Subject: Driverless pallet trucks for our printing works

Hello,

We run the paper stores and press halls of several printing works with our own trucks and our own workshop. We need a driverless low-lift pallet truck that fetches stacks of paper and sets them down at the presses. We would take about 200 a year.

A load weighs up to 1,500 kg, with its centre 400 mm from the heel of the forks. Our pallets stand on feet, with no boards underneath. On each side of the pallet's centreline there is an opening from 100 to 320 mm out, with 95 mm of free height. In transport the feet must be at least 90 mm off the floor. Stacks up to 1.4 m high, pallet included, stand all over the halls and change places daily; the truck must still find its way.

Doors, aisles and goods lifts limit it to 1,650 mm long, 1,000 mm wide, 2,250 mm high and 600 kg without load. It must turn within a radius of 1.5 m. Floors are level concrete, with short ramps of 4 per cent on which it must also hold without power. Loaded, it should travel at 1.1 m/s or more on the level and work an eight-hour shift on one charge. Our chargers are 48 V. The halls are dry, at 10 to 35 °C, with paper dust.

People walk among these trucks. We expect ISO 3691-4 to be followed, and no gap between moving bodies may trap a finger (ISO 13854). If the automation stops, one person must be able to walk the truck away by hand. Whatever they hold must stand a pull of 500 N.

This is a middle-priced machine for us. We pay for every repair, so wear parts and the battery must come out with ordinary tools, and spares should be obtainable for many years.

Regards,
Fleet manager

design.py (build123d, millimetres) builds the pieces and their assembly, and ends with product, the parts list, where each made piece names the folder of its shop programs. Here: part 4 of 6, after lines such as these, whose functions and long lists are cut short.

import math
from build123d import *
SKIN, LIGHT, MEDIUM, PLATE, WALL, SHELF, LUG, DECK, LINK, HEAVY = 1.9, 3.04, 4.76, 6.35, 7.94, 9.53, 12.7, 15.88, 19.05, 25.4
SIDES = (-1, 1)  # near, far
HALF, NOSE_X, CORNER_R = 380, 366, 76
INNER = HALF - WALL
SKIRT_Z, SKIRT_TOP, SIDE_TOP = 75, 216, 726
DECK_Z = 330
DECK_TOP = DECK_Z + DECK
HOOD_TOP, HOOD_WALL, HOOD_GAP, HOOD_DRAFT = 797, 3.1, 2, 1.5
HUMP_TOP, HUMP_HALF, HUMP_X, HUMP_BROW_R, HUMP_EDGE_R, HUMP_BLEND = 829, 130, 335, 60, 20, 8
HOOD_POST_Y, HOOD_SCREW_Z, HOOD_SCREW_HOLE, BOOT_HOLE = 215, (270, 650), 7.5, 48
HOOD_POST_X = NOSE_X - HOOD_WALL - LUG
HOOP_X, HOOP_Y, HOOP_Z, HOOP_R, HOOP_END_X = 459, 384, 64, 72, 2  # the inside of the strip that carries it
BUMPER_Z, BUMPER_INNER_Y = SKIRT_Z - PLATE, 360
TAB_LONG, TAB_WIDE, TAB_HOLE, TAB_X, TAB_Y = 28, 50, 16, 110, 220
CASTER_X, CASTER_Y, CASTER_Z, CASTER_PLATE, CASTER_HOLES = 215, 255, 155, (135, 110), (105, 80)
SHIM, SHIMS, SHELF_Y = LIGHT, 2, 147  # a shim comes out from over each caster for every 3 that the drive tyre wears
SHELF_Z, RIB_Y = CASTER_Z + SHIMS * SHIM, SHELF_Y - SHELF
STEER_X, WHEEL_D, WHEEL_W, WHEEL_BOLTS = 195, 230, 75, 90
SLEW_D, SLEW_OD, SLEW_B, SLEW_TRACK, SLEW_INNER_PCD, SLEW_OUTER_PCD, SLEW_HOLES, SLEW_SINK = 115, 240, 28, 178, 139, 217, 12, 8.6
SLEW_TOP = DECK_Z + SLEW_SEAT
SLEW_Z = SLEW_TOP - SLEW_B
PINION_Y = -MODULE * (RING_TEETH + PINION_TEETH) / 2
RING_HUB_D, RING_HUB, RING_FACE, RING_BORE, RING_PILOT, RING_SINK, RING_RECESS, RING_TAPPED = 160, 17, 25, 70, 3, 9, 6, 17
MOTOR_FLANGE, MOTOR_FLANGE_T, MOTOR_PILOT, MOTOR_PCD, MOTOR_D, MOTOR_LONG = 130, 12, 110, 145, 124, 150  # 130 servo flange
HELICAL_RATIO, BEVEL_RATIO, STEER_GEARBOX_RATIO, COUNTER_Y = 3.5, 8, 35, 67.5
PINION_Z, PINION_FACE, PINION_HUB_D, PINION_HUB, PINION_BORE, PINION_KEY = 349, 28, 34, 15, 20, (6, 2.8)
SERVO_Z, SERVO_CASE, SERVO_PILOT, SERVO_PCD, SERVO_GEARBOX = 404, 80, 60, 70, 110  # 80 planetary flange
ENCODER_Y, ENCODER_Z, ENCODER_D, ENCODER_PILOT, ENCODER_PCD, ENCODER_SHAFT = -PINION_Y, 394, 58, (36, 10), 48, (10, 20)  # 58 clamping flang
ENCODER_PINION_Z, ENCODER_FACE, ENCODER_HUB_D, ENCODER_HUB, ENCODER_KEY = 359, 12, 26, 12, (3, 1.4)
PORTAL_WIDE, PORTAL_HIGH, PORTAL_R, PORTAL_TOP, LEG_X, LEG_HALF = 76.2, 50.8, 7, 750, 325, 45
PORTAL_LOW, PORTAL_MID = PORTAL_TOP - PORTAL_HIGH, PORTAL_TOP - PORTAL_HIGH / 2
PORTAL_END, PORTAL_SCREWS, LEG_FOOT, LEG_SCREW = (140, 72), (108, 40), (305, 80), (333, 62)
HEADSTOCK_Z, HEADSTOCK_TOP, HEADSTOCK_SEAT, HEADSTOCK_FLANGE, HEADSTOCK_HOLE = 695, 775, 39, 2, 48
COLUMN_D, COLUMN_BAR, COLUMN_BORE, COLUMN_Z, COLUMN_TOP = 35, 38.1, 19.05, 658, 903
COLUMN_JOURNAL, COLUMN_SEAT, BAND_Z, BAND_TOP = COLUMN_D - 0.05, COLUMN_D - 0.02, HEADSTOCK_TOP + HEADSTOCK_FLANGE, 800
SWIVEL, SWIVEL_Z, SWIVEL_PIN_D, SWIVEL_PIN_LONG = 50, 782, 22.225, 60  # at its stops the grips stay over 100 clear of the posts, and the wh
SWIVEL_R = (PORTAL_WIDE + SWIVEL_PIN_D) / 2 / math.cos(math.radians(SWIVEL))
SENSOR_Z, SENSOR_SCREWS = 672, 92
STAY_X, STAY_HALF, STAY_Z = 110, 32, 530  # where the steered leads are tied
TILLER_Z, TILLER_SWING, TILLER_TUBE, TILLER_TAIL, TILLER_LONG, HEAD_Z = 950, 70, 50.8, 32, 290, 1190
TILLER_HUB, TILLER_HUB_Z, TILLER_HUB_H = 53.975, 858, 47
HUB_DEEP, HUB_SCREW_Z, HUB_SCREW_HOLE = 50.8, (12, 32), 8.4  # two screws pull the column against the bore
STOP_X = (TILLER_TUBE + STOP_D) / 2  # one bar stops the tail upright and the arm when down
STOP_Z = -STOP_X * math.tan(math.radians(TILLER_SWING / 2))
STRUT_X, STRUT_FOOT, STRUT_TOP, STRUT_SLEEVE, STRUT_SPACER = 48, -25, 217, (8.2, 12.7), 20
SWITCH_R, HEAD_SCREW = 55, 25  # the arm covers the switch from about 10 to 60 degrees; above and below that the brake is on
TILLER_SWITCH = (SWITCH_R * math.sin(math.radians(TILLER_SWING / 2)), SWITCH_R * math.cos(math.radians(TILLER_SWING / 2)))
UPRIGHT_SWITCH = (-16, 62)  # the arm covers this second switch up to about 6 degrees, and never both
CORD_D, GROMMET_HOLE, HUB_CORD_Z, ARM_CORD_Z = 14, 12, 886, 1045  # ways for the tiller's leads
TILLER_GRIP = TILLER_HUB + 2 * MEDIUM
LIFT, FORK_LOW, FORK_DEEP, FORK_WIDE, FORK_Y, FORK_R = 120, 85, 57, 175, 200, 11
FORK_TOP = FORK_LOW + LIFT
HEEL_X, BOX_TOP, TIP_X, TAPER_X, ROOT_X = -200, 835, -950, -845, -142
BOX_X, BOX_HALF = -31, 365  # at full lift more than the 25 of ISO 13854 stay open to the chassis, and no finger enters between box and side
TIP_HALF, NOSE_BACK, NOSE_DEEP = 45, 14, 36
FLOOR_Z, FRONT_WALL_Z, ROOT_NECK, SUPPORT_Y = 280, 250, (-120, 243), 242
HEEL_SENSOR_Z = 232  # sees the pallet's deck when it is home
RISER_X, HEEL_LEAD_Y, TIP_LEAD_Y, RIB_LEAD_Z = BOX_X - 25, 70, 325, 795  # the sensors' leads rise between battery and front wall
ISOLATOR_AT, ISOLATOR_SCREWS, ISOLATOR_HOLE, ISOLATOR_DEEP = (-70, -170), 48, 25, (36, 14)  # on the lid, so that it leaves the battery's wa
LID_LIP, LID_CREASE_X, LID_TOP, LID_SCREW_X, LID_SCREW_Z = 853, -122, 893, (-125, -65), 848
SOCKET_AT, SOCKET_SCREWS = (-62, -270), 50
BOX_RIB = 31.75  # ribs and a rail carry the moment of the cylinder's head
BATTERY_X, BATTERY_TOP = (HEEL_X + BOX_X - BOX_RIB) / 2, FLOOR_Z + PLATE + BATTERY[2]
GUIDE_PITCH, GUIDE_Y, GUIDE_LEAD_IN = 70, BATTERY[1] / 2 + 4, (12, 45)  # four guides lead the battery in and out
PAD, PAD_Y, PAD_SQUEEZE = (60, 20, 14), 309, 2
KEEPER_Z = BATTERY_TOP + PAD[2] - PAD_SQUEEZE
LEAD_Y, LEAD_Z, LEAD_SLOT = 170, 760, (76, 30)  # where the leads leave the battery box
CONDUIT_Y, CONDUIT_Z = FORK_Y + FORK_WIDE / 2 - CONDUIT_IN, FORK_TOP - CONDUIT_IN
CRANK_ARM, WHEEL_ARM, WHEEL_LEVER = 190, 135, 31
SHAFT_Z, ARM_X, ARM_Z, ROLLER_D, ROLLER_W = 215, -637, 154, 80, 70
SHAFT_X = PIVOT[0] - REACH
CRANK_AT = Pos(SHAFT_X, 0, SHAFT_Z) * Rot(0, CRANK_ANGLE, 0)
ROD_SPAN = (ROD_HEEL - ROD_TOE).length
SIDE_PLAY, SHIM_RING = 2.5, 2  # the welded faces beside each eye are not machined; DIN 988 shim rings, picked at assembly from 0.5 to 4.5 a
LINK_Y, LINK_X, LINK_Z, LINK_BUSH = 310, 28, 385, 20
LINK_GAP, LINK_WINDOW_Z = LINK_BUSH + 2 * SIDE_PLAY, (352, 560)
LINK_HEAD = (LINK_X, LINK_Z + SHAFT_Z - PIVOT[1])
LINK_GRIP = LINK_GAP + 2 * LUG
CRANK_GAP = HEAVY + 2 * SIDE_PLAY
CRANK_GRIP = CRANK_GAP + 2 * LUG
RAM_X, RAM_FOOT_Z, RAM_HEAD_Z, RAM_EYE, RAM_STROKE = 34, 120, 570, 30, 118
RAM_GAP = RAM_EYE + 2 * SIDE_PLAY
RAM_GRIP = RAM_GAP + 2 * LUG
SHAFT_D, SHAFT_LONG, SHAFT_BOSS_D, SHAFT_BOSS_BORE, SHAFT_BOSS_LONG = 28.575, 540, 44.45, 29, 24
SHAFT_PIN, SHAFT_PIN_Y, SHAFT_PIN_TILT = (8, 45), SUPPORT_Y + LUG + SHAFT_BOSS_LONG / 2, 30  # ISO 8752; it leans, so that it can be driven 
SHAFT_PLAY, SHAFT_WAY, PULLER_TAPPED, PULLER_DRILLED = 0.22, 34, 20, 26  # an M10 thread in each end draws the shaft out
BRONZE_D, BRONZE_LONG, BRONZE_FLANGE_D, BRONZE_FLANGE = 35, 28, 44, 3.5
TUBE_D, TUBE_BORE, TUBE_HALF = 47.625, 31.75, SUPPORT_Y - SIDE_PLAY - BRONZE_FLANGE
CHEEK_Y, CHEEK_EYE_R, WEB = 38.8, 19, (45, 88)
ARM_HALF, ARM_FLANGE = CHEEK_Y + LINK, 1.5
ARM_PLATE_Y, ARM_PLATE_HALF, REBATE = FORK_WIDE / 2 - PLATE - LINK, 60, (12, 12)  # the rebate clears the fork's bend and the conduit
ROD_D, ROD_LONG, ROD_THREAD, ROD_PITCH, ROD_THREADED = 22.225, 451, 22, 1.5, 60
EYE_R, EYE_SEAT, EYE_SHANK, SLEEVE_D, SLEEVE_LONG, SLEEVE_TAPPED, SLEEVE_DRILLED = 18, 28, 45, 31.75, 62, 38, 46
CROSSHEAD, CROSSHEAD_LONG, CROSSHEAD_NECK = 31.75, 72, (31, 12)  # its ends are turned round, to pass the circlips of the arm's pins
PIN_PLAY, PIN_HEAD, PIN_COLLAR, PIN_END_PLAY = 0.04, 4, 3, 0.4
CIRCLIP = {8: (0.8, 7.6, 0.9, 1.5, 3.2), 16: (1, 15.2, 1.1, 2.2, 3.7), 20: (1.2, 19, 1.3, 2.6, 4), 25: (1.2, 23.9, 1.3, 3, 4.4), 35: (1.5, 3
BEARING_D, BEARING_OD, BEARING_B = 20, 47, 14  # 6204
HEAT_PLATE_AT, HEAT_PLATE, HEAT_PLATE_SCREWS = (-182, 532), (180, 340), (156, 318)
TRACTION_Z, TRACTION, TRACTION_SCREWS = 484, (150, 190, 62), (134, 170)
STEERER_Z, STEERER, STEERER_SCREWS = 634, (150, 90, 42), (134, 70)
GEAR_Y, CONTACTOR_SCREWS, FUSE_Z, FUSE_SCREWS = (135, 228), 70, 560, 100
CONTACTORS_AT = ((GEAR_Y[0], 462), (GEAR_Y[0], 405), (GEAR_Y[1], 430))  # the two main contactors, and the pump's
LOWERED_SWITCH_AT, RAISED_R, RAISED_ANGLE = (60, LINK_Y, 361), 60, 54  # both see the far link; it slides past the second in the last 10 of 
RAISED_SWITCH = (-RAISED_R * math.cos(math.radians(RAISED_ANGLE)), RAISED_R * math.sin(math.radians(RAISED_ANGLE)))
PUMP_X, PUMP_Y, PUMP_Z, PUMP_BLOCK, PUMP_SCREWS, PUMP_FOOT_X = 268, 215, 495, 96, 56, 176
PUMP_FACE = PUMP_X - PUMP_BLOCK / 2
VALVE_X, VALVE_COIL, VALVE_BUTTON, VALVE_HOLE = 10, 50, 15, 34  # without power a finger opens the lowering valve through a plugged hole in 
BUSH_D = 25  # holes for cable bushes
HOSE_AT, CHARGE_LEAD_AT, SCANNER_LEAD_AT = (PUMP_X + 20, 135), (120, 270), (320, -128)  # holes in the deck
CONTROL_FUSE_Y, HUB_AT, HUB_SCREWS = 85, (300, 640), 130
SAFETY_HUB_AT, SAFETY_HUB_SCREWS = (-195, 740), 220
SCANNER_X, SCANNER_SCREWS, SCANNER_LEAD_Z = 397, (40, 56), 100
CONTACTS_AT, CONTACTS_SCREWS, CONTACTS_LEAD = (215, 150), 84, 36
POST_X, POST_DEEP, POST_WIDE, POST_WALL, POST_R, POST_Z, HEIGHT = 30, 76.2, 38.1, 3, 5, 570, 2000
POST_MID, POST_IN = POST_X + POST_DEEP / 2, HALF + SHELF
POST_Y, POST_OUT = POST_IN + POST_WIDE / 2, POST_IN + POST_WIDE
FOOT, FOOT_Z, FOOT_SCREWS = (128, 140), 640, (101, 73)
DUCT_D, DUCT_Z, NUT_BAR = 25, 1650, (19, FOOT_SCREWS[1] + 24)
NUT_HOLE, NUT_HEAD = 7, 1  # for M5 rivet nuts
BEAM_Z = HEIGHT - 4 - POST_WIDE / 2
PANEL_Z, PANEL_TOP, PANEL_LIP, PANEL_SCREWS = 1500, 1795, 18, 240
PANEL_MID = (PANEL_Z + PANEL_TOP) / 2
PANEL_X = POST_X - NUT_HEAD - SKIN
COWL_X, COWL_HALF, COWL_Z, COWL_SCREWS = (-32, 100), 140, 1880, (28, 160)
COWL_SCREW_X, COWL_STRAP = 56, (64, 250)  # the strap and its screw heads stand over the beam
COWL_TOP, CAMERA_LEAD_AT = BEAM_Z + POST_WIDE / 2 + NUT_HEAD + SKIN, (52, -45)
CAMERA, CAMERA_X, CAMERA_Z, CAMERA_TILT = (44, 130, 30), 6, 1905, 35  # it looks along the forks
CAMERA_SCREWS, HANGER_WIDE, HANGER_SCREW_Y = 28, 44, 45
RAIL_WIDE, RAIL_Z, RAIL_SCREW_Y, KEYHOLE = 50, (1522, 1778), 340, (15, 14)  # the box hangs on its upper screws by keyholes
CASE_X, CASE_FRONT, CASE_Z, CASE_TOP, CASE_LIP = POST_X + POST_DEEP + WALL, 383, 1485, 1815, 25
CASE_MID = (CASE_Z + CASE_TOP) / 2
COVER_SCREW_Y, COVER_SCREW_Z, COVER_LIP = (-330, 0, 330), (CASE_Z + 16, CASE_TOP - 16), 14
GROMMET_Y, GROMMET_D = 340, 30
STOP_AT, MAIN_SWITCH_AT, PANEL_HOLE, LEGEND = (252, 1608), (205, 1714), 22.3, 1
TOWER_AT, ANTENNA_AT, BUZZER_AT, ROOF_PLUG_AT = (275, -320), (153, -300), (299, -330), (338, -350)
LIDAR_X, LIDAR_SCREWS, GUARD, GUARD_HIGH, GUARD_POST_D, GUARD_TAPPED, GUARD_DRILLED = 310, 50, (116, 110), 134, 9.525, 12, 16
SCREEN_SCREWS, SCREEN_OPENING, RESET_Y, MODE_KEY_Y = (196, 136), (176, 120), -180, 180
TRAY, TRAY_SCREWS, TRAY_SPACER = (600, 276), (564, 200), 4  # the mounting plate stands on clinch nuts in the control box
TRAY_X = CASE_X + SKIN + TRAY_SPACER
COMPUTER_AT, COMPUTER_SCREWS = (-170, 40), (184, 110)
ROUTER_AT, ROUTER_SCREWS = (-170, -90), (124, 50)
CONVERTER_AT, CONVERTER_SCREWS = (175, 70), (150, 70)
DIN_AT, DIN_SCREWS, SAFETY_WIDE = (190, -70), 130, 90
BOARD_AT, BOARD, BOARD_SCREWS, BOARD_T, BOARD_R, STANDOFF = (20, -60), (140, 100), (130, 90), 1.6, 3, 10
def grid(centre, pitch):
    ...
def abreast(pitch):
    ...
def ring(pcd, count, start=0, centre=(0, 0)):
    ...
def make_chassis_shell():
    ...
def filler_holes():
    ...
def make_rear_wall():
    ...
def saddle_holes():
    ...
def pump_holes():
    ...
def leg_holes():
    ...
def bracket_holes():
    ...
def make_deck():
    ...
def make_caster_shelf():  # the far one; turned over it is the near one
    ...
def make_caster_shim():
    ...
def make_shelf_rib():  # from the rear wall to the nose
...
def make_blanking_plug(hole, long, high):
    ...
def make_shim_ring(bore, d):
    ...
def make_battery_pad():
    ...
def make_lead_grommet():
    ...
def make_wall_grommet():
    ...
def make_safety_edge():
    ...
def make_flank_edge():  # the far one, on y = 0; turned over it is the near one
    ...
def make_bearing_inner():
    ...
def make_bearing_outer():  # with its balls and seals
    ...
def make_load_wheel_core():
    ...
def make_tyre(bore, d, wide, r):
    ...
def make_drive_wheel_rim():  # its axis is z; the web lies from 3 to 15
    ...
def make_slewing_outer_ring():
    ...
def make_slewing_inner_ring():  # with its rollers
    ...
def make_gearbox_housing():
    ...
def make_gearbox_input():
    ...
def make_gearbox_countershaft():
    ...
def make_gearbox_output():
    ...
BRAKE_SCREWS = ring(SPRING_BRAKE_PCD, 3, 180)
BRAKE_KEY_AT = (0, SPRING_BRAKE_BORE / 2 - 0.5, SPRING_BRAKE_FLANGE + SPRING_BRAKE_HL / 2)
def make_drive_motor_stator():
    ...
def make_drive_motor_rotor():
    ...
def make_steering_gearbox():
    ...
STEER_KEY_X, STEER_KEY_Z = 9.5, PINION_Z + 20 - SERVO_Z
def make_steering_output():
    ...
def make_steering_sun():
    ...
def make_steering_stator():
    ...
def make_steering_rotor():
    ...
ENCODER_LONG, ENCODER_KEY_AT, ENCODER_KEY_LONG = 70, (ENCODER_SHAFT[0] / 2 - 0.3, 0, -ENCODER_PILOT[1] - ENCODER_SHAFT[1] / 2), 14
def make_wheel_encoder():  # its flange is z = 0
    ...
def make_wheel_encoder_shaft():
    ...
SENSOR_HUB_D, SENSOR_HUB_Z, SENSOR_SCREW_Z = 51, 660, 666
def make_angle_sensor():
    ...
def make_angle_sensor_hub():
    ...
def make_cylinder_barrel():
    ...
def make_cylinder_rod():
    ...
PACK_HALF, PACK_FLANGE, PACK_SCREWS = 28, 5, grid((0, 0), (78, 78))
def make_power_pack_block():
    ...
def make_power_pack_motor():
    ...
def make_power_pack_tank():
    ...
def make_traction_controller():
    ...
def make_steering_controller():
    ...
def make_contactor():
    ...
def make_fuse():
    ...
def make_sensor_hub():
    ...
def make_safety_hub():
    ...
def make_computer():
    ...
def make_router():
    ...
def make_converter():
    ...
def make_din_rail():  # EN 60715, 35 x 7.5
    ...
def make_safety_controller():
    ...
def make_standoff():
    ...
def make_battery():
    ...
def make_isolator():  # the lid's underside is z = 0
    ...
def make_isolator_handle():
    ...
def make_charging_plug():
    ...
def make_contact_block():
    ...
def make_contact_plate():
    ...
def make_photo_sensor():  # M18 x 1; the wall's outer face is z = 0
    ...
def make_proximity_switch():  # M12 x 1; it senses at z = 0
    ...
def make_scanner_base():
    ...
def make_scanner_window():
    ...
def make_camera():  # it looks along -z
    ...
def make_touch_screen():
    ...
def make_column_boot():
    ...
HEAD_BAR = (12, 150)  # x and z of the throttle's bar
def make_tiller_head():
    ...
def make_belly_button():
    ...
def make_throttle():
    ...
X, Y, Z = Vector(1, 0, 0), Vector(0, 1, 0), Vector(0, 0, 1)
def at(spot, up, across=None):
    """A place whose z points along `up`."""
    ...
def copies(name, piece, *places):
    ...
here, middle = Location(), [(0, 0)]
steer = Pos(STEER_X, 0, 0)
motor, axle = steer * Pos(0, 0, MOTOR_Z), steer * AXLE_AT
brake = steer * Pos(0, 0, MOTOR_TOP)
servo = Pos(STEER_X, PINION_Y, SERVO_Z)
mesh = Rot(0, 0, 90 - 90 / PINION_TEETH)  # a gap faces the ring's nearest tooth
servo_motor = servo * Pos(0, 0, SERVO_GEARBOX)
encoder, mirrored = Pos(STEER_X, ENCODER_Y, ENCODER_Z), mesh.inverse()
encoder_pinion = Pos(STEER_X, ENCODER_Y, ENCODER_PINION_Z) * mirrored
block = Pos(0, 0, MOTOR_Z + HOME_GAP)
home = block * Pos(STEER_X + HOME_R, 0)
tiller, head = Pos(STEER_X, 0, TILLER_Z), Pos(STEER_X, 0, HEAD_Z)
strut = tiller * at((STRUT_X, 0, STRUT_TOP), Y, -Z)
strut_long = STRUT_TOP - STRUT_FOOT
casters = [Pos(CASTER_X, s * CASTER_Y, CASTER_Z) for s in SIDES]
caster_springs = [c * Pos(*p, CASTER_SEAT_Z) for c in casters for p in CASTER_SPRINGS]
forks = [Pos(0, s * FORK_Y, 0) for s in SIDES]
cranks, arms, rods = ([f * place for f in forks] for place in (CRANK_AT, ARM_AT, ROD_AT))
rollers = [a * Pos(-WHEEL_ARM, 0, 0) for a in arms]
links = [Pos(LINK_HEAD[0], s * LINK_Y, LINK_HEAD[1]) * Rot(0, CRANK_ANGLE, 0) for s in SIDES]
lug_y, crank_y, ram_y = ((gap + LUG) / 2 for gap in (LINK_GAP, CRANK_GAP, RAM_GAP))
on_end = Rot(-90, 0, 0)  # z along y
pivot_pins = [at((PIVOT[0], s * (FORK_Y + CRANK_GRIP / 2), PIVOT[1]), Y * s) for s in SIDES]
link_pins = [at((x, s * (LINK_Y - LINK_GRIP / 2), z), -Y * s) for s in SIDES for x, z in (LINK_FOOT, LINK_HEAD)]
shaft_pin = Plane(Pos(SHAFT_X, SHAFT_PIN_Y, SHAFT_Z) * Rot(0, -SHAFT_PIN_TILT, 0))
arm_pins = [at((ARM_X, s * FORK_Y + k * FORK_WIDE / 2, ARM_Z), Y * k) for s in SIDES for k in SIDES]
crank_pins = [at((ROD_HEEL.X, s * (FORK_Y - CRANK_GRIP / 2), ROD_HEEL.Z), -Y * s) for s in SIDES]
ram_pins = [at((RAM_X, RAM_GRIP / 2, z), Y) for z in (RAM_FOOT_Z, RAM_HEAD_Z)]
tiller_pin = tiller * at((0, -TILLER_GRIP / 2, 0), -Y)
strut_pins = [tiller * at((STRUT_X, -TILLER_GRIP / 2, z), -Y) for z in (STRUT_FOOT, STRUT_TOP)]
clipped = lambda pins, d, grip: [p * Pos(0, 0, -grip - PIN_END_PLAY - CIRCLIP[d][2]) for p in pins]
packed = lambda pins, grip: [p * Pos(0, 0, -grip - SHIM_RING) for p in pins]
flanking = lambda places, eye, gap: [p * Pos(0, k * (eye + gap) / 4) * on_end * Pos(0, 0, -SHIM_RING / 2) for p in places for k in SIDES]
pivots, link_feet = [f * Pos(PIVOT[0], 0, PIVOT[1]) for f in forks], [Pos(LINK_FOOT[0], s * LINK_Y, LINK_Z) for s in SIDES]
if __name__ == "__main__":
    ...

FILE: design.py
    tiller_switches = (TILLER_SWITCH, UPRIGHT_SWITCH)
    on = lambda place, spots, z=0: [place * Pos(x, y, z) for x, y in spots]
    under = lambda place, spots, z=0: [place * Pos(x, y, z) * Rot(180, 0, 0) for x, y in spots]
    tabs = [at((x, y, BUMPER_Z - PLATE), Z, (dx, dy, 0)) for x, y, dx, dy in tab_places()]
    wall = at((WALL, 0, 0), X)
    portal_bolts = on(wall, grid((0, PORTAL_MID), PORTAL_SCREWS), SHELF)
    heat_plate = wall * Pos(*HEAT_PLATE_AT)
    contactors, fuses = on(wall, CONTACTORS_AT), [wall * Pos(y, FUSE_Z) * Rot(0, 0, 90) for y in (*GEAR_Y, CONTROL_FUSE_Y)]
    hub, safety_hub = wall * Pos(*HUB_AT) * Rot(0, 0, 90), wall * Pos(*SAFETY_HUB_AT)
    raised = link_feet[1] * at((RAISED_SWITCH[0], 0, RAISED_SWITCH[1]), Y)
    raised_switch, lowered_switch = raised * Pos(0, 0, -LINK / 2 - 2), Pos(*LOWERED_SWITCH_AT)
    pump = Pos(PUMP_X, PUMP_Y, PUMP_Z)
    scanner = Pos(SCANNER_X, 0, SKIRT_Z)
    contacts = at((CONTACTS_AT[0], HALF, CONTACTS_AT[1]), Y)
    hood_screws = [at((NOSE_X, s * HOOD_POST_Y, z), X) for s in SIDES for z in HOOD_SCREW_Z]
    hood_plug = Pos(PUMP_X + VALVE_X, HALF - (PUMP_X + VALVE_X) * math.tan(math.radians(HOOD_DRAFT)), PUMP_Z) * Rot(0, 0, -HOOD_DRAFT) * on_end
    battery, socket = Pos(BATTERY_X, 0, FLOOR_Z + PLATE), Pos(*SOCKET_AT, LID_TOP)
    box_sides = [Pos(BATTERY_X, 0) * Rot(0, 0, turn) for turn in (180, 0)]
    keepers = [side * Pos(0, 0, KEEPER_Z) for side in box_sides]
    rib_x = BOX_X - PLATE - BOX_RIB / 2
    isolator, heel = Pos(*ISOLATOR_AT, LID_TOP - SKIN), at((HEEL_X + 12.5, 0, HEEL_SENSOR_Z), -X)  # the sensor's face lies just under the wall's
    tips = [at((TIP_X + NOSE_BACK, s * FORK_Y, FORK_TOP - PLATE - NOSE_DEEP / 2), -X) for s in SIDES]
    panel_face = at((PANEL_X, 0, PANEL_MID), -X)
    panel_bolts, cowl_bolts = on(panel_face, grid((0, 0), (2 * POST_Y, PANEL_SCREWS))), on(here, grid((COWL_SCREW_X, 0), COWL_SCREWS), COWL_TOP)
    roof, lidar = Pos(0, 0, CASE_TOP), Pos(LIDAR_X, 0, CASE_TOP)
    camera = Pos(CAMERA_X, 0, CAMERA_Z) * Rot(0, CAMERA_TILT, 0)
    guard = lidar * Pos(-4, 0)
    tray = at((TRAY_X, 0, CASE_MID), X)
    tray_face = tray * Pos(0, 0, MEDIUM)
    tray_bolts = grid((0, 0), TRAY_SCREWS)
    case_bolts = [at((CASE_X + SKIN, s * RAIL_SCREW_Y, z), X) for z in RAIL_Z for s in SIDES]
    cover = at((CASE_FRONT + SKIN, 0, CASE_MID), X)
    cover_bolts = [(y, z - CASE_MID) for y in COVER_SCREW_Y for z in COVER_SCREW_Z]
    stops = [at((STOP_AT[0], s * (HALF + LEGEND), STOP_AT[1]), Y * s) for s in SIDES]
    main_switch = at((MAIN_SWITCH_AT[0], -HALF, MAIN_SWITCH_AT[1]), -Y)
    tower, antenna, buzzer, reset = roof * Pos(*TOWER_AT), roof * Pos(*ANTENNA_AT), at((*BUZZER_AT, CASE_Z), -Z), cover * Pos(RESET_Y, 0)
    mode_switch = cover * Pos(MODE_KEY_Y, 0)
    on_panel = lambda places: [p * Pos(0, 0, EMERGENCY_STOP_PANEL - SKIN - LEGEND) for p in places]
    behind = lambda places, t=SKIN: [p * Pos(0, 0, -t) * Rot(180, 0, 0) for p in places]
    link_bush, arm_bush = make_plain_bush(20, 23, LINK_BUSH), make_flanged_bush(20, 23, 21.5, 30)
    small_shim, large_shim = make_shim_ring(20, 28), make_shim_ring(25, 35)
    m5_button, m5_long, m6_set = make_button_screw(5, 12), make_button_screw(5, 16), make_set_screw(6, 8)
    m6_cap, m8_cap, m8_long = make_cap_screw(6, 12), make_cap_screw(8, 16), make_cap_screw(8, 25)

    assembly = Compound(children=[
        *copies("Chassis shell", make_chassis_shell(), here),  # Chassis shell
        *copies("Rear wall", make_rear_wall(), here),  # Rear wall
        *copies("Deck", make_deck(), Pos(0, 0, DECK_Z)),  # Deck
        *copies("Caster shelf", make_caster_shelf(), *[Pos(0, 0, SHELF_Z + SHELF / 2) * Rot(turn, 0, 0) for turn in (180, 0)]),  # Caster shelf
        *copies("Shelf rib", make_shelf_rib(), *[Pos(WALL, s * (RIB_Y + SHELF / 2), SKIRT_Z) for s in SIDES]),  # Shelf rib
        *copies("Foot bar", make_foot_bar(), Pos(WALL, 0, SKIRT_Z)),  # Foot bar
        *copies("Nut bar", make_nut_bar(), *[Pos(POST_MID + k * FOOT_SCREWS[0] / 2, s * (INNER - LUG / 2), FOOT_Z) for s in SIDES for k in SIDES]),  # Nut bar
        *copies("Pivot lug", make_pivot_lug(), *pivots),  # Pivot lug
        *copies("Deck lug", make_deck_lug(), *[link_feet[n] * Pos(0, k * lug_y) * Rot(0, -90, 0) for n, k in ((0, -1), (0, 1), (1, 1))]),  # Deck lug
        *copies("Switch lug", make_switch_lug(), link_feet[1] * Pos(0, -lug_y)),  # Switch lug
        *copies("Ram foot lug", make_ram_foot_lug(), *[Pos(RAM_X, s * ram_y, RAM_FOOT_Z) for s in SIDES]),  # Ram foot lug
        *copies("Hood post", make_hood_post(), *[Pos(HOOD_POST_X, s * HOOD_POST_Y) for s in SIDES]),  # Hood post
        *copies("Bumper plate", make_bumper_plate(), Pos(0, 0, BUMPER_Z)),  # Bumper plate
        *copies("Bumper hoop", make_bumper_hoop(), Pos(0, 0, HOOP_Z)),  # Bumper hoop
        *copies("Hoop tab", make_hoop_tab(), *tabs),  # Hoop tab
        *copies("Safety edge", make_safety_edge(), Pos(0, 0, HOOP_Z)),  # Safety edge
        *copies("Flank edge", make_flank_edge(), *[Pos(0, s * (HOOP_Y + MEDIUM), HOOP_Z) * Rot(90 - 90 * s, 0, 0) for s in SIDES]),  # Flank edge
        *copies("Hoop screw, thread lock", m6_cap, *[t * Pos(TAB_HOLE, 0) * Rot(180, 0, 0) for t in tabs]),  # Hoop screw, thread lock
        *copies("Hood plug", make_blanking_plug(VALVE_HOLE, HOOD_WALL, 1.5), hood_plug),  # Hood plug
        *copies("Hood", make_hood(), here),  # Hood
        *copies("Hood filler", make_hood_filler(), here),  # Hood filler
        *copies("Filler screw, thread lock", make_cap_screw(5, 10), *on(wall, filler_holes(), LIGHT)),  # Filler screw, thread lock
        *copies("Hood washer", make_ring(6.4, 12, 1.6), *hood_screws),  # Hood washer
        *copies("Hood screw", make_button_screw(6, 12), *[p * Pos(0, 0, 1.6) for p in hood_screws]),  # Hood screw
        *copies("Caster plate", make_caster_plate(), *casters),  # Caster plate
        *copies("Caster fork", make_caster_fork(), *casters),  # Caster fork
        *copies("Caster arm", make_caster_arm(), *casters),  # Caster arm
        *copies("Caster spring", make_ring(*CASTER_SPRING), *caster_springs),  # Caster spring
        *copies("Caster wheel", make_caster_wheel(), *[c * Pos(-CASTER_TRAIL, 0, CASTER_AXLE_Z) * on_end for c in casters]),  # Caster wheel
        *copies("Caster shim", make_caster_shim(), *[c * Pos(0, 0, k * SHIM) for c in casters for k in range(SHIMS)]),  # Caster shim
        *copies("Caster screw, thread lock", make_cap_screw(8, 20), *[p for c in casters for p in under(c, grid((0, 0), CASTER_HOLES), -CASTER_STEEL)]),  # Caster screw, thread lock
        *copies("Slewing outer ring", make_slewing_outer_ring(), steer * Pos(0, 0, SLEW_Z)),  # Slewing outer ring
        *copies("Slewing inner ring", make_slewing_inner_ring(), steer * Pos(0, 0, SLEW_Z)),  # Slewing inner ring
        *copies("Slewing ring screw, thread lock", make_cap_screw(8, 30), *under(steer, ring(SLEW_OUTER_PCD, SLEW_HOLES, 15), SLEW_Z + SLEW_SINK)),  # Slewing ring screw, thread lock
        *copies("Gearbox housing", make_gearbox_housing(), steer),  # Gearbox housing
        *copies("Gearbox input", make_gearbox_input(), steer),  # Gearbox input
        *copies("Gearbox countershaft", make_gearbox_countershaft(), steer * Pos(0, COUNTER_Y)),  # Gearbox countershaft
        *copies("Gearbox output", make_gearbox_output(), axle),  # Gearbox output
        *copies("Drive wheel rim", make_drive_wheel_rim(), axle),  # Drive wheel rim
        *copies("Drive tyre", make_tyre(184, WHEEL_D, WHEEL_W, 8), axle),  # Drive tyre
        *copies("Wheel screw, thread lock", make_cap_screw(10, 25), *under(axle, ring(WHEEL_BOLTS, 5), 3)),  # Wheel screw, thread lock
        *copies("Ring gear", make_ring_gear(), steer * Pos(0, 0, SLEW_TOP)),  # Ring gear
        *copies("Ring gear screw, thread lock", make_cap_screw(8, 75), *on(motor, ring(SLEW_INNER_PCD, SLEW_HOLES), -RING_SINK)),  # Ring gear screw, thread lock
        *copies("Steering stop screw, thread lock", make_cap_screw(10, 20), *on(motor, stop_screw_holes())),  # Steering stop screw, thread lock
        *copies("Drive motor stator", make_drive_motor_stator(), motor),  # Drive motor stator
        *copies("Drive motor rotor", make_drive_motor_rotor(), motor),  # Drive motor rotor
        *copies("Drive encoder", make_ring(26, 60, 10), motor * Pos(0, 0, 128)),  # Drive encoder
        *copies("Motor key", make_key(6, 32), motor * Pos(0, 10.5, -32)),  # Motor key
        *copies("Motor screw, thread lock", m8_long, *on(motor, ring(MOTOR_PCD, 4, 45), MOTOR_FLANGE_T)),  # Motor screw, thread lock
        *copies("Brake key", make_key(6, 18), brake * Pos(BRAKE_KEY_AT)),  # Brake key
        *copies("Brake body", make_spring_brake_body(), brake * Rot(0, 0, 90)),  # Brake body
        *copies("Brake armature", make_spring_brake_plate(), brake * Rot(0, 0, 90)),  # Brake armature
        *copies("Brake disc", make_spring_brake_rotor(), brake),  # Brake disc
        *copies("Brake screw, thread lock", make_cap_screw(5, 60), *on(brake, BRAKE_SCREWS, SPRING_BRAKE_L)),  # Brake screw, thread lock
        *copies("Servo saddle", make_servo_saddle(), Pos(STEER_X, PINION_Y, DECK_TOP)),  # Servo saddle
        *copies("Saddle screw, thread lock", make_cap_screw(8, 20), *on(here, saddle_holes(), DECK_TOP + PLATE)),  # Saddle screw, thread lock
        *copies("Steering gearbox", make_steering_gearbox(), servo),  # Steering gearbox
        *copies("Steering gearbox output", make_steering_output(), servo * mesh),  # Steering gearbox output
        *copies("Steering gearbox sun", make_steering_sun(), servo),  # Steering gearbox sun
        *copies("Steering motor stator", make_steering_stator(), servo_motor),  # Steering motor stator
        *copies("Steering motor rotor", make_steering_rotor(), servo_motor),  # Steering motor rotor
        *copies("Steering encoder", make_ring(15, 40, 10), servo_motor * Pos(0, 0, 96)),  # Steering encoder
        *copies("Servo screw, thread lock", make_cap_screw(6, 16), *under(servo, ring(SERVO_PCD, 4, 45), -PLATE)),  # Servo screw, thread lock
        *copies("Pinion key", make_key(6, 32), servo * mesh * Pos(STEER_KEY_X, 0, STEER_KEY_Z)),  # Pinion key
        *copies("Steering pinion", make_steering_pinion(), Pos(STEER_X, PINION_Y, PINION_Z) * mesh),  # Steering pinion
        *copies("Pinion set screw, thread lock", m6_set, Pos(STEER_X, PINION_Y, PINION_Z) * mesh * at((-PINION_BORE / 2 - 8, 0, PINION_FACE + PINION_HUB / 2), -X)),  # Pinion set screw, thread lock
        *copies("Encoder bracket", make_encoder_bracket(), Pos(STEER_X, ENCODER_Y, DECK_TOP)),  # Encoder bracket
        *copies("Bracket screw, thread lock", make_cap_screw(6, 16), *on(here, bracket_holes(), DECK_TOP + MEDIUM)),  # Bracket screw, thread lock
        *copies("Wheel angle encoder", make_wheel_encoder(), encoder),  # Wheel angle encoder
        *copies("Wheel angle encoder shaft", make_wheel_encoder_shaft(), encoder * mirrored),  # Wheel angle encoder shaft
        *copies("Encoder screw, thread lock", make_cap_screw(4, 12), *under(encoder, encoder_holes(), -MEDIUM)),  # Encoder screw, thread lock
        *copies("Encoder key", make_key(ENCODER_KEY[0], ENCODER_KEY_LONG), encoder * mirrored * Pos(ENCODER_KEY_AT)),  # Encoder key
        *copies("Encoder pinion", make_encoder_pinion(), encoder_pinion),  # Encoder pinion
        *copies("Encoder set screw, thread lock", m6_set, encoder_pinion * at((-ENCODER_SHAFT[0] / 2 - 8, 0, ENCODER_FACE + ENCODER_HUB / 2), -X)),  # Encoder set screw, thread lock
        *copies("Portal beam", make_portal_beam(), Pos(0, 0, PORTAL_MID)),  # Portal beam
        *copies("Portal end", make_portal_end(), Pos(WALL, 0, PORTAL_MID)),  # Portal end
        *copies("Portal leg", make_portal_leg(), Pos(LEG_X, 0, DECK_TOP + SHELF)),  # Portal leg
        *copies("Portal foot", make_portal_foot(), Pos(0, 0, DECK_TOP)),  # Portal foot
        *copies("Steering stop", make_steering_stop(), block),  # Steering stop
        *copies("Home switch", make_proximity_switch(), home * Rot(180, 0, 0)),  # Home switch
        *copies("Cable stay", make_cable_stay(), Pos(STAY_X, 0)),  # Cable stay
        *copies("Headstock", make_headstock(), steer * Pos(0, 0, (HEADSTOCK_Z + HEADSTOCK_TOP) / 2)),  # Headstock
        *copies("Headstock bush", make_flanged_bush(COLUMN_D, HEADSTOCK_SEAT, 26, 47), steer * at((0, 0, HEADSTOCK_Z), -Z), steer * Pos(0, 0, HEADSTOCK_TOP)),  # Headstock bush
        *copies("Portal washer", make_ring(8.4, 16, 1.6), *portal_bolts),  # Portal washer
        *copies("Portal screw, thread lock", make_cap_screw(8, 20), *[p * Pos(0, 0, 1.6) for p in portal_bolts]),  # Portal screw, thread lock
        *copies("Portal foot screw, thread lock", make_cap_screw(10, 25), *on(here, leg_holes(), DECK_TOP + SHELF)),  # Portal foot screw, thread lock
        *copies("Steering column", make_steering_column(), steer * Pos(0, 0, COLUMN_Z)),  # Steering column
        *copies("Swivel arm", make_swivel_arm(), steer * Pos(0, 0, SWIVEL_Z)),  # Swivel arm
        *copies("Swivel pin", make_swivel_pin(), steer * Pos(0, SWIVEL_R, SWIVEL_Z + LUG - SWIVEL_PIN_LONG / 2)),  # Swivel pin
        *copies("Column circlip", make_circlip(COLUMN_D), steer * Pos(0, 0, COLUMN_Z + column_groove() - CIRCLIP[COLUMN_D][2])),  # Column circlip
        *copies("Angle sensor", make_angle_sensor(), steer),  # Angle sensor
        *copies("Angle sensor hub", make_angle_sensor_hub(), steer),  # Angle sensor hub
        *copies("Angle sensor screw, thread lock", make_cap_screw(5, 10), *under(steer, [(s * SENSOR_SCREWS / 2, 0) for s in SIDES], PORTAL_LOW - 3)),  # Angle sensor screw, thread lock
        *copies("Sensor set screw, thread lock", m6_set, steer * at((0, -COLUMN_JOURNAL / 2 - 8, SENSOR_SCREW_Z), -Y)),  # Sensor set screw, thread lock
        *copies("Column boot", make_column_boot(), steer * Pos(0, 0, HUMP_TOP - 3)),  # Column boot
        *copies("Tiller hub", make_tiller_hub(), steer * Pos(0, 0, TILLER_HUB_Z)),  # Tiller hub
        *copies("Tiller hub screw, thread lock", m8_cap, *[at((STEER_X + HUB_DEEP / 2, 0, TILLER_HUB_Z + z), X) for z in HUB_SCREW_Z]),  # Tiller hub screw, thread lock
        *copies("Tiller cheek", make_tiller_cheek(), *[tiller * Pos(0, s * (TILLER_HUB + MEDIUM) / 2) for s in SIDES]),  # Tiller cheek
        *copies("Tiller stop", make_tiller_stop(), tiller * Pos(STOP_X, 0, STOP_Z) * on_end),  # Tiller stop
        *copies("Tiller switch", make_proximity_switch(), *[tiller * at((x, TILLER_TUBE / 2 + 1.5, z), -Y) for x, z in tiller_switches]),  # Tiller switch
        *copies("Tiller arm", make_tiller_arm(), tiller),  # Tiller arm
        *copies("Tiller boss", make_tiller_boss(), tiller * on_end),  # Tiller boss
        *copies("Tiller bush", make_flanged_bush(16, 18, 12, 24), *[tiller * at((0, s * TILLER_TUBE / 2, 0), Y * s) for s in SIDES]),  # Tiller bush
        *copies("Tiller pin", make_tiller_pin(), tiller_pin),  # Tiller pin
        *copies("Tiller circlip", make_circlip(16), *clipped([tiller_pin], 16, TILLER_GRIP)),  # Tiller circlip
        *copies("Tiller grommet", make_cable_bush(GROMMET_HOLE, 5), at((STEER_X - TILLER_TUBE / 2, 0, ARM_CORD_Z), -X)),  # Tiller grommet
        *copies("Strut lug", make_strut_lug(), *[tiller * Pos(STRUT_X, s * (TILLER_TUBE + PLATE) / 2, STRUT_TOP) for s in SIDES]),  # Strut lug
        *copies("Strut pin", make_strut_pin(), *strut_pins),  # Strut pin
        *copies("Strut circlip", make_circlip(8), *clipped(strut_pins, 8, TILLER_GRIP)),  # Strut circlip
        *copies("Strut spacer", make_strut_spacer(), *[tiller * Pos(STRUT_X, s * (STRUT_SPACER / 2 + 5.2), z) * on_end for z in (STRUT_FOOT, STRUT_TOP) for s in SIDES]),  # Strut spacer
        *copies("Gas spring tube", make_gas_spring_eyes_tube(), strut),  # Gas spring tube
        *copies("Gas spring rod", make_gas_spring_eyes_rod(), strut * Pos(strut_long - GAS_SPRING_EYES_L, 0)),  # Gas spring rod
        *copies("Tiller head", make_tiller_head(), head),  # Tiller head
        *copies("Belly button", make_belly_button(), head),  # Belly button
        *copies("Throttle", make_throttle(), *[head * Pos(HEAD_BAR[0], s * 63, HEAD_BAR[1]) for s in SIDES]),  # Throttle
        *copies("Head screw, thread lock", m5_button, *[head * at((0, s * 31, HEAD_SCREW), Y * s) for s in SIDES]),  # Head screw, thread lock
        *copies("Battery box", make_battery_box(), here),  # Battery box
        *copies("Box front", make_box_front(), Pos(BOX_X - PLATE, 0)),  # Box front
        *copies("Box rib", make_box_rib(), *[Pos(rib_x, s * ram_y, FLOOR_Z + PLATE) for s in SIDES]),  # Box rib
        *copies("Rib bush", make_cable_bush(GROMMET_HOLE, LUG), *[at((rib_x, s * (ram_y + LUG / 2), RIB_LEAD_Z), Y * s) for s in SIDES]),  # Rib bush
        *copies("Box rail", make_box_rail(), Pos(rib_x, 0, BOX_TOP - LUG / 2)),  # Box rail
        *copies("Lead grommet", make_lead_grommet(), at((BOX_X - PLATE, LEAD_Y, LEAD_Z), -X)),  # Lead grommet
        *copies("Wall grommet", make_wall_grommet(), wall * Pos(LEAD_Y, LEAD_Z - LIFT / 2)),  # Wall grommet
        *copies("Battery floor", make_battery_floor(), Pos(0, 0, FLOOR_Z)),  # Battery floor
        *copies("Battery guide", make_battery_guide(), *[side * Pos(k * GUIDE_PITCH / 2, 0, FLOOR_Z + PLATE) for side in box_sides for k in SIDES]),  # Battery guide
        *copies("Shaft plate", make_shaft_plate(), *[Pos(0, s * (SUPPORT_Y + LUG / 2)) for s in SIDES]),  # Shaft plate
        *copies("Shaft boss", make_shaft_boss(), at(shaft_pin.origin, Y, shaft_pin.z_dir)),  # Shaft boss
        *copies("Root plate", make_root_plate(), *[f * Pos(0, k * (FORK_WIDE + LUG) / 2) for f in forks for k in SIDES]),  # Root plate
        *copies("Box lug", make_box_lug(), *[Pos(LINK_HEAD[0], s * LINK_Y + k * lug_y, LINK_HEAD[1]) for s in SIDES for k in SIDES]),  # Box lug
        *copies("Ram head lug", make_ram_head_lug(), *[Pos(RAM_X, s * ram_y, RAM_HEAD_Z) for s in SIDES]),  # Ram head lug

        *copies("Fork", make_fork(), *forks),  # Fork
        *copies("Fork nose", make_fork_nose(), *[f * Pos(0, 0, FORK_TOP - PLATE - NOSE_DEEP / 2) for f in forks]),  # Fork nose
        *copies("Fork conduit", make_fork_conduit(), *[Pos(0, s * CONDUIT_Y, CONDUIT_Z) for s in SIDES]),  # Fork conduit
        *copies("Arm plate", make_arm_plate(), *[f * Pos(ARM_X, k * (ARM_PLATE_Y + LINK / 2), ARM_Z) * Rot(0, 0, 90 - 90 * k) for f in forks for k in SIDES]),  # Arm plate
        *copies("Tip sensor", make_photo_sensor(), *tips),  # Tip sensor
        *copies("Tip sensor nut", make_nut(18, 24, 4), *tips, *behind(tips, MEDIUM)),  # Tip sensor nut
        *copies("Heel sensor", make_photo_sensor(), heel),  # Heel sensor
        *copies("Heel sensor nut", make_nut(18, 24, 4), at((HEEL_X + PLATE, 0, HEEL_SENSOR_Z), X)),  # Heel sensor nut
        *copies("Isolator", make_isolator(), isolator),  # Isolator
        *copies("Isolator handle", make_isolator_handle(), isolator * Pos(0, 0, SKIN + 8)),  # Isolator handle
        *copies("Handle screw", make_cap_screw(4, 8), isolator * Pos(0, 0, SKIN + 10)),  # Handle screw
        *copies("Isolator screw, thread lock", make_button_screw(6, 12), *on(isolator, abreast(ISOLATOR_SCREWS), SKIN)),  # Isolator screw, thread lock
        *copies("Battery", make_battery(), battery),  # Battery
        *copies("Battery keeper", make_battery_keeper(), *keepers),  # Battery keeper
        *copies("Battery pad", make_battery_pad(), *[k * Pos(0, PAD_Y) for k in keepers]),  # Battery pad
        *copies("Battery screw, thread lock", make_cap_screw(6, 16), *[p for k in keepers for p in on(k, keeper_holes(), PLATE)]),  # Battery screw, thread lock
        *copies("Battery lid", make_battery_lid(), here),  # Battery lid
        *copies("Lid end", make_lid_end(), *[Pos(0, s * (BOX_HALF + SKIN / 2)) for s in SIDES]),  # Lid end
        *copies("Lid screw, thread lock", m5_button, *[at((x, s * (BOX_HALF + SKIN), LID_SCREW_Z), Y * s) for s in SIDES for x in LID_SCREW_X]),  # Lid screw, thread lock
        *copies("Charging plug", make_charging_plug(), socket),  # Charging plug
        *copies("Plug screw", m5_button, *under(socket, abreast(SOCKET_SCREWS), -SKIN)),  # Plug screw
        *copies("Crank tube", make_crank_tube(), CRANK_AT * on_end),  # Crank tube
        *copies("Grease nipple", make_grease_nipple_nipple(), CRANK_AT * at((0, 0, -TUBE_D / 2), -Z)),  # Grease nipple
        *copies("Bell crank", make_bell_crank(), *[c * Pos(0, k * crank_y) for c in cranks for k in SIDES]),  # Bell crank
        *copies("Crank bush", make_crank_bush(), *[at((SHAFT_X, s * TUBE_HALF, SHAFT_Z), Y * s) for s in SIDES]),  # Crank bush
        *copies("Crank shaft", make_crank_shaft(), at((SHAFT_X, SHAFT_PIN_Y - (SHAFT_LONG - SHAFT_BOSS_LONG) / 2, SHAFT_Z), Y, shaft_pin.z_dir)),  # Crank shaft
        *copies("Shaft spring pin", make_spring_pin(*SHAFT_PIN), shaft_pin.location),  # Shaft spring pin
        *copies("Shaft shim", make_shim_ring(30, 42), *flanking([Pos(SHAFT_X, 0, SHAFT_Z)], 2 * (TUBE_HALF + BRONZE_FLANGE), 2 * SUPPORT_Y)),  # Shaft shim
        *copies("Shaft plug", make_blanking_plug(SHAFT_WAY, PLATE, 1.5), at((SHAFT_X, BOX_HALF, SHAFT_Z), Y)),  # Shaft plug
        *copies("Pivot bush", make_plain_bush(20, 23, 25), *[p * on_end for p in pivots]),  # Pivot bush
        *copies("Upper link", make_upper_link(), *links),  # Upper link
        *copies("Link bush", link_bush, *[link * Pos(x, 0) * on_end for link in links for x in (0, CRANK_ARM)]),  # Link bush
        *copies("Pivot pin", make_pivot_pin(), *pivot_pins),  # Pivot pin
        *copies("Pivot circlip", make_circlip(20), *clipped(pivot_pins, 20, CRANK_GRIP + SHIM_RING)),  # Pivot circlip
        *copies("Pivot pin shim", small_shim, *packed(pivot_pins, CRANK_GRIP)),  # Pivot pin shim
        *copies("Pivot shim", small_shim, *flanking(pivots, HEAVY, CRANK_GAP)),  # Pivot shim
        *copies("Link pin", make_link_pin(), *link_pins, *arm_pins),  # Link pin
        *copies("Link circlip", make_circlip(20), *clipped(link_pins + arm_pins, 20, LINK_GRIP + SHIM_RING)),  # Link circlip
        *copies("Link pin shim", small_shim, *packed(link_pins + arm_pins, LINK_GRIP)),  # Link pin shim
        *copies("Link shim", small_shim, *flanking(link_feet, LINK_BUSH, LINK_GAP)),  # Link shim
        *copies("Arm shim", small_shim, *flanking(arms, 2 * (ARM_HALF + ARM_FLANGE), 2 * ARM_PLATE_Y)),  # Arm shim
        *copies("Crank pin", make_crank_pin(), *crank_pins),  # Crank pin
        *copies("Crank circlip", make_circlip(25), *clipped(crank_pins, 25, CRANK_GRIP + SHIM_RING)),  # Crank circlip
        *copies("Crank pin shim", large_shim, *packed(crank_pins, CRANK_GRIP)),  # Crank pin shim
        *copies("Rod eye", make_rod_eye(), *rods),  # Rod eye
        *copies("Eye bush", make_plain_bush(25, EYE_SEAT, 25), *[r * on_end for r in rods]),  # Eye bush
        *copies("Adjuster sleeve", make_adjuster_sleeve(), *[r * at((-EYE_SHANK, 0, 0), -X) for r in rods]),  # Adjuster sleeve
        *copies("Adjuster nut", make_nut(ROD_THREAD, 32, 11), *[r * at((-EYE_SHANK - SLEEVE_LONG, 0, 0), -X) for r in rods]),  # Adjuster nut
        *copies("Push rod", make_push_rod(), *[r * at((CROSSHEAD / 2 - ROD_SPAN, 0, 0), X) for r in rods]),  # Push rod
        *copies("Crosshead", make_crosshead(), *[r * Pos(-ROD_SPAN, 0) for r in rods]),  # Crosshead
        *copies("Rod pin", make_rod_pin(), *[r * at((-ROD_SPAN, 0, 0), Y, Z) for r in rods]),  # Rod pin
        *copies("Rod set screw, thread lock", m6_set, *[a * at(((20 - PIN_PLAY) / 2 + 8, k * (CHEEK_Y + LINK / 2), WHEEL_LEVER), X) for a in arms for k in SIDES]),  # Rod set screw, thread lock
        *copies("Arm cheek", make_arm_cheek(), *[a * Pos(0, k * (CHEEK_Y + LINK / 2)) for a in arms for k in SIDES]),  # Arm cheek
        *copies("Arm web", make_arm_web(), *[a * Pos(-sum(WEB) / 2, 0) for a in arms]),  # Arm web
        *copies("Arm bush", arm_bush, *[a * at((0, k * ARM_HALF, 0), Y * k) for a in arms for k in SIDES]),  # Arm bush
        *copies("Rod bush", arm_bush, *[r * at((-ROD_SPAN, k * CROSSHEAD_LONG / 2, 0), Y * k) for r in rods for k in SIDES]),  # Rod bush
        *copies("Wheel axle", make_wheel_axle(), *[r * at((0, 0, 0), Y, Z) for r in rollers]),  # Wheel axle
        *copies("Axle spring pin", make_spring_pin(5, 40), *[r * Pos(0, k * (CHEEK_Y + LINK / 2)) for r in rollers for k in SIDES]),  # Axle spring pin
        *copies("Load wheel core", make_load_wheel_core(), *[r * on_end for r in rollers]),  # Load wheel core
        *copies("Load wheel tyre", make_tyre(60, ROLLER_D, ROLLER_W, 4), *[r * on_end for r in rollers]),  # Load wheel tyre
        *copies("Wheel bearing outer ring", make_bearing_outer(), *[r * at((0, k * (ROLLER_W / 2 - BEARING_B), 0), Y * k) for r in rollers for k in SIDES]),  # Wheel bearing outer ring
        *copies("Wheel bearing inner ring", make_bearing_inner(), *[r * at((0, k * (ROLLER_W / 2 - BEARING_B), 0), Y * k) for r in rollers for k in SIDES]),  # Wheel bearing inner ring
        *copies("Wheel sleeve", make_wheel_sleeve(), *[r * on_end for r in rollers]),  # Wheel sleeve
        *copies("Wheel spacer", make_wheel_spacer(), *[r * Pos(0, k * ((CHEEK_Y + ROLLER_W / 2) / 2 - 0.1)) * on_end for r in rollers for k in SIDES]),  # Wheel spacer
        *copies("Cylinder barrel", make_cylinder_barrel(), Pos(RAM_X, 0, RAM_FOOT_Z)),  # Cylinder barrel
        *copies("Cylinder rod", make_cylinder_rod(), Pos(RAM_X, 0, RAM_HEAD_Z)),  # Cylinder rod
        *copies("Ram pin", make_ram_pin(), *ram_pins),  # Ram pin
        *copies("Ram circlip", make_circlip(25), *clipped(ram_pins, 25, RAM_GRIP + SHIM_RING)),  # Ram circlip
        *copies("Ram pin shim", large_shim, *packed(ram_pins, RAM_GRIP)),  # Ram pin shim
        *copies("Ram shim", large_shim, *flanking([Pos(RAM_X, 0, RAM_FOOT_Z)], RAM_EYE, RAM_GAP)),  # Ram shim
        *copies("Pump bracket", make_pump_bracket(), Pos(0, PUMP_Y)),  # Pump bracket
        *copies("Power pack block", make_power_pack_block(), pump),  # Power pack block
        *copies("Power pack motor", make_power_pack_motor(), pump),  # Power pack motor
        *copies("Power pack tank", make_power_pack_tank(), pump),  # Power pack tank
        *copies("Pack screw", make_cap_screw(6, 16), *on(pump, PACK_SCREWS, PACK_HALF + PACK_FLANGE), *under(pump, PACK_SCREWS, -PACK_HALF - PACK_FLANGE)),  # Pack screw
        *copies("Pump screw, thread lock", make_cap_screw(8, 20), *[at((PUMP_FACE - PLATE, PUMP_Y + s * PUMP_SCREWS / 2, PUMP_Z), -X) for s in SIDES]),  # Pump screw, thread lock
        *copies("Pump foot screw, thread lock", make_cap_screw(8, 20), *on(here, pump_holes(), DECK_TOP + PLATE)),  # Pump foot screw, thread lock
        *copies("Heat plate", make_heat_plate(), heat_plate),  # Heat plate
        *copies("Heat plate screw, thread lock", make_cap_screw(6, 16), *on(heat_plate, grid((0, 0), HEAT_PLATE_SCREWS), SHELF)),  # Heat plate screw, thread lock
        *copies("Traction controller", make_traction_controller(), wall * Pos(HEAT_PLATE_AT[0], TRACTION_Z, SHELF)),  # Traction controller
        *copies("Steering controller", make_steering_controller(), wall * Pos(HEAT_PLATE_AT[0], STEERER_Z, SHELF)),  # Steering controller
        *copies("Controller screw, thread lock", m6_cap, *on(heat_plate, controller_holes(), SHELF + 4)),  # Controller screw, thread lock
        *copies("Main contactor", make_contactor(), *contactors[:2]),  # Main contactor
        *copies("Pump contactor", make_contactor(), contactors[2]),  # Pump contactor
        *copies("Main fuse", make_fuse(), fuses[0]),  # Main fuse
        *copies("Pump fuse", make_fuse(), fuses[1]),  # Pump fuse
        *copies("Control fuse", make_fuse(), fuses[2]),  # Control fuse
        *copies("Sensor hub", make_sensor_hub(), hub),  # Sensor hub
        *copies("Safety hub", make_safety_hub(), safety_hub),  # Safety hub
        *copies("Hub screw, thread lock", make_cap_screw(5, 10), *[p * Pos(s * pitch / 2, 0, 3) for p, pitch in ((hub, HUB_SCREWS), (safety_hub, SAFETY_HUB_SCREWS)) for s in SIDES]),  # Hub screw, thread lock
        *copies("Switchgear screw, thread lock", make_cap_screw(6, 10), *[p * Pos(s * pitch / 2, 0, 3) for places, pitch in ((contactors, CONTACTOR_SCREWS), (fuses, FUSE_SCREWS)) for p in places for s in SIDES]),  # Switchgear screw, thread lock
        *copies("Lift switch", make_proximity_switch(), raised_switch, lowered_switch),  # Lift switch
        *copies("Switch nut", make_nut(12, 17, 4), *[tiller * at((x, TILLER_GRIP / 2, z), Y) for x, z in tiller_switches], raised * Pos(0, 0, -LINK_GRIP / 2 - 4), at((*LOWERED_SWITCH_AT[:2], DECK_Z), -Z), home * Pos(0, 0, LUG)),  # Switch nut
        *copies("Safety scanner", make_scanner_base(), scanner),  # Safety scanner
        *copies("Safety scanner window", make_scanner_window(), scanner),  # Safety scanner window
        *copies("Scanner screw, thread lock", make_cap_screw(5, 16), *under(scanner, grid((0, 0), SCANNER_SCREWS), -PLATE)),  # Scanner screw, thread lock
        *copies("Charging block", make_contact_block(), contacts),  # Charging block
        *copies("Charging contact", make_contact_plate(), *on(contacts, [(0, -6), (0, 32)], 12)),  # Charging contact
        *copies("Charging block screw, thread lock", m6_cap, *on(contacts, [(s * CONTACTS_SCREWS / 2, -15) for s in SIDES], 5)),  # Charging block screw, thread lock
        *copies("Near post", make_near_post(), Pos(POST_MID, -POST_Y, POST_Z + LIGHT)),  # Near post
        *copies("Far post", make_far_post(), Pos(POST_MID, POST_Y, POST_Z + LIGHT)),  # Far post
        *copies("Post cap", make_post_cap(), *[Pos(POST_MID, s * POST_Y, z) for s in SIDES for z in (POST_Z, HEIGHT - LIGHT)]),  # Post cap
        *copies("Top beam", make_top_beam(), at((POST_MID, POST_IN, BEAM_Z), -Y)),  # Top beam
        *copies("Post foot", make_post_foot(), *[Pos(POST_MID, s * (HALF + SHELF / 2), FOOT_Z) for s in SIDES]),  # Post foot
        *copies("Post screw, thread lock", make_cap_screw(10, 30), *[at((x, s * POST_IN, z), Y * s) for s in SIDES for x, z in grid((POST_MID, FOOT_Z), FOOT_SCREWS)]),  # Post screw, thread lock
        *copies("Post grommet", make_cable_bush(DUCT_D, 5), *[at((POST_MID, s * POST_IN, DUCT_Z), -Y * s) for s in SIDES]),  # Post grommet
        *copies("Beam grommet", make_cable_bush(DUCT_D, 5), at((*CAMERA_LEAD_AT, BEAM_Z - POST_WIDE / 2), -Z)),  # Beam grommet
        *copies("Duct bush", make_cable_bush(DUCT_D, WALL + SHELF + POST_WALL), *[at((POST_MID, s * INNER, FOOT_Z), -Y * s) for s in SIDES]),  # Duct bush
        *copies("Deck bush", make_cable_bush(BUSH_D, DECK), *on(here, (HOSE_AT, CHARGE_LEAD_AT, SCANNER_LEAD_AT), DECK_TOP)),  # Deck bush
        *copies("Skirt bush", make_cable_bush(BUSH_D, PLATE), at((NOSE_X - WALL, 0, SCANNER_LEAD_Z), -X), contacts * at((0, CONTACTS_LEAD, -WALL), -Z)),  # Skirt bush
        *copies("Floor bush", make_cable_bush(BUSH_D, PLATE), *on(here, riser_holes(), FLOOR_Z + PLATE)),  # Floor bush
        *copies("Column grommet", make_cable_bush(COLUMN_BORE, 10), at((STEER_X, 0, COLUMN_Z), -Z)),  # Column grommet
        *copies("Case rail", make_case_rail(), *[Pos(CASE_X - WALL, 0, z) for z in RAIL_Z]),  # Case rail
        *copies("Cross panel", make_cross_panel(), Pos(PANEL_X, 0, PANEL_MID)),  # Cross panel
        *copies("Rivet nut", make_rivet_nut_nut(), *[p * Pos(0, 0, -SKIN - NUT_HEAD) for p in panel_bolts + cowl_bolts]),  # Rivet nut
        *copies("Panel screw, thread lock", m5_long, *panel_bolts),  # Panel screw, thread lock
        *copies("Load sensor", make_photo_sensor(), panel_face * Pos(0, 0, 26)),  # Load sensor
        *copies("Load sensor nut", make_nut(18, 24, 4), panel_face, *behind([panel_face])),  # Load sensor nut
        *copies("Camera cowl", make_camera_cowl(), here),  # Camera cowl
        *copies("Cowl strap", make_cowl_strap(), Pos(COWL_SCREW_X, 0, COWL_TOP)),  # Cowl strap
        *copies("Cowl screw, thread lock", make_cap_screw(5, 25), *[p * Pos(0, 0, SHELF) for p in cowl_bolts]),  # Cowl screw, thread lock
        *copies("Camera hanger", make_camera_hanger(), Pos(CAMERA_X, 0, CAMERA_Z)),  # Camera hanger
        *copies("Hanger screw, thread lock", make_button_screw(5, 8), *[Pos(CAMERA_X, s * HANGER_SCREW_Y, COWL_TOP) for s in SIDES]),  # Hanger screw, thread lock
        *copies("Pallet camera", make_camera(), camera),  # Pallet camera
        *copies("Camera screw, thread lock", m5_button, *[camera * at((k * CAMERA_SCREWS / 2, s * (CAMERA[1] / 2 + MEDIUM), 0), Y * s) for s in SIDES for k in SIDES]),  # Camera screw, thread lock
        *copies("Control box", make_control_box(), here),  # Control box
        *copies("Box floor", make_box_floor(), here),  # Box floor
        *copies("Near box side", make_near_box_side(), Pos(0, SKIN / 2 - HALF)),  # Near box side
        *copies("Far box side", make_far_box_side(), Pos(0, HALF - SKIN / 2)),  # Far box side
        *copies("Clinch nut", make_clinch_nut(5, 8.7, 2), *under(cover, cover_bolts, -2 * SKIN)),  # Clinch nut
        *copies("Box grommet", make_cable_bush(GROMMET_D, 5), *[at((CASE_X, s * GROMMET_Y, DUCT_Z), -X) for s in SIDES]),  # Box grommet
        *copies("Box cover", make_box_cover(), Pos(CASE_FRONT, 0)),  # Box cover
        *copies("Cover screw, thread lock", m5_button, *on(cover, cover_bolts)),  # Cover screw, thread lock
        *copies("Touch screen", make_touch_screen(), cover),  # Touch screen
        *copies("Screen screw", make_cap_screw(4, 8), *under(cover, grid((0, 0), SCREEN_SCREWS), -SKIN)),  # Screen screw
        *copies("Plate nut", make_clinch_nut(6, 11, TRAY_SPACER), *on(tray, tray_bolts, -TRAY_SPACER)),  # Plate nut
        *copies("Mounting plate", make_mounting_plate(), tray),  # Mounting plate
        *copies("Plate screw, thread lock", make_cap_screw(6, 10), *on(tray_face, tray_bolts)),  # Plate screw, thread lock
        *copies("Case screw, thread lock", make_cap_screw(8, 12), *case_bolts),  # Case screw, thread lock
        *copies("Navigation computer", make_computer(), tray_face * Pos(*COMPUTER_AT)),  # Navigation computer
        *copies("Network switch", make_router(), tray_face * Pos(*ROUTER_AT)),  # Network switch
        *copies("Converter", make_converter(), tray_face * Pos(*CONVERTER_AT)),  # Converter
        *copies("DIN rail", make_din_rail(), tray_face * Pos(*DIN_AT)),  # DIN rail
        *copies("Safety controller", make_safety_controller(), tray_face * Pos(*DIN_AT)),  # Safety controller
        *copies("Module screw, thread lock", make_cap_screw(4, 8), *on(tray_face, module_holes()[:-2], 3), *on(tray_face, module_holes()[-2:], 1)),  # Module screw, thread lock
        *copies("Board standoff", make_standoff(), *on(tray_face, grid(BOARD_AT, BOARD_SCREWS))),  # Board standoff
        *copies("IO board", make_io_board(), tray_face * Pos(*BOARD_AT, STANDOFF)),  # IO board
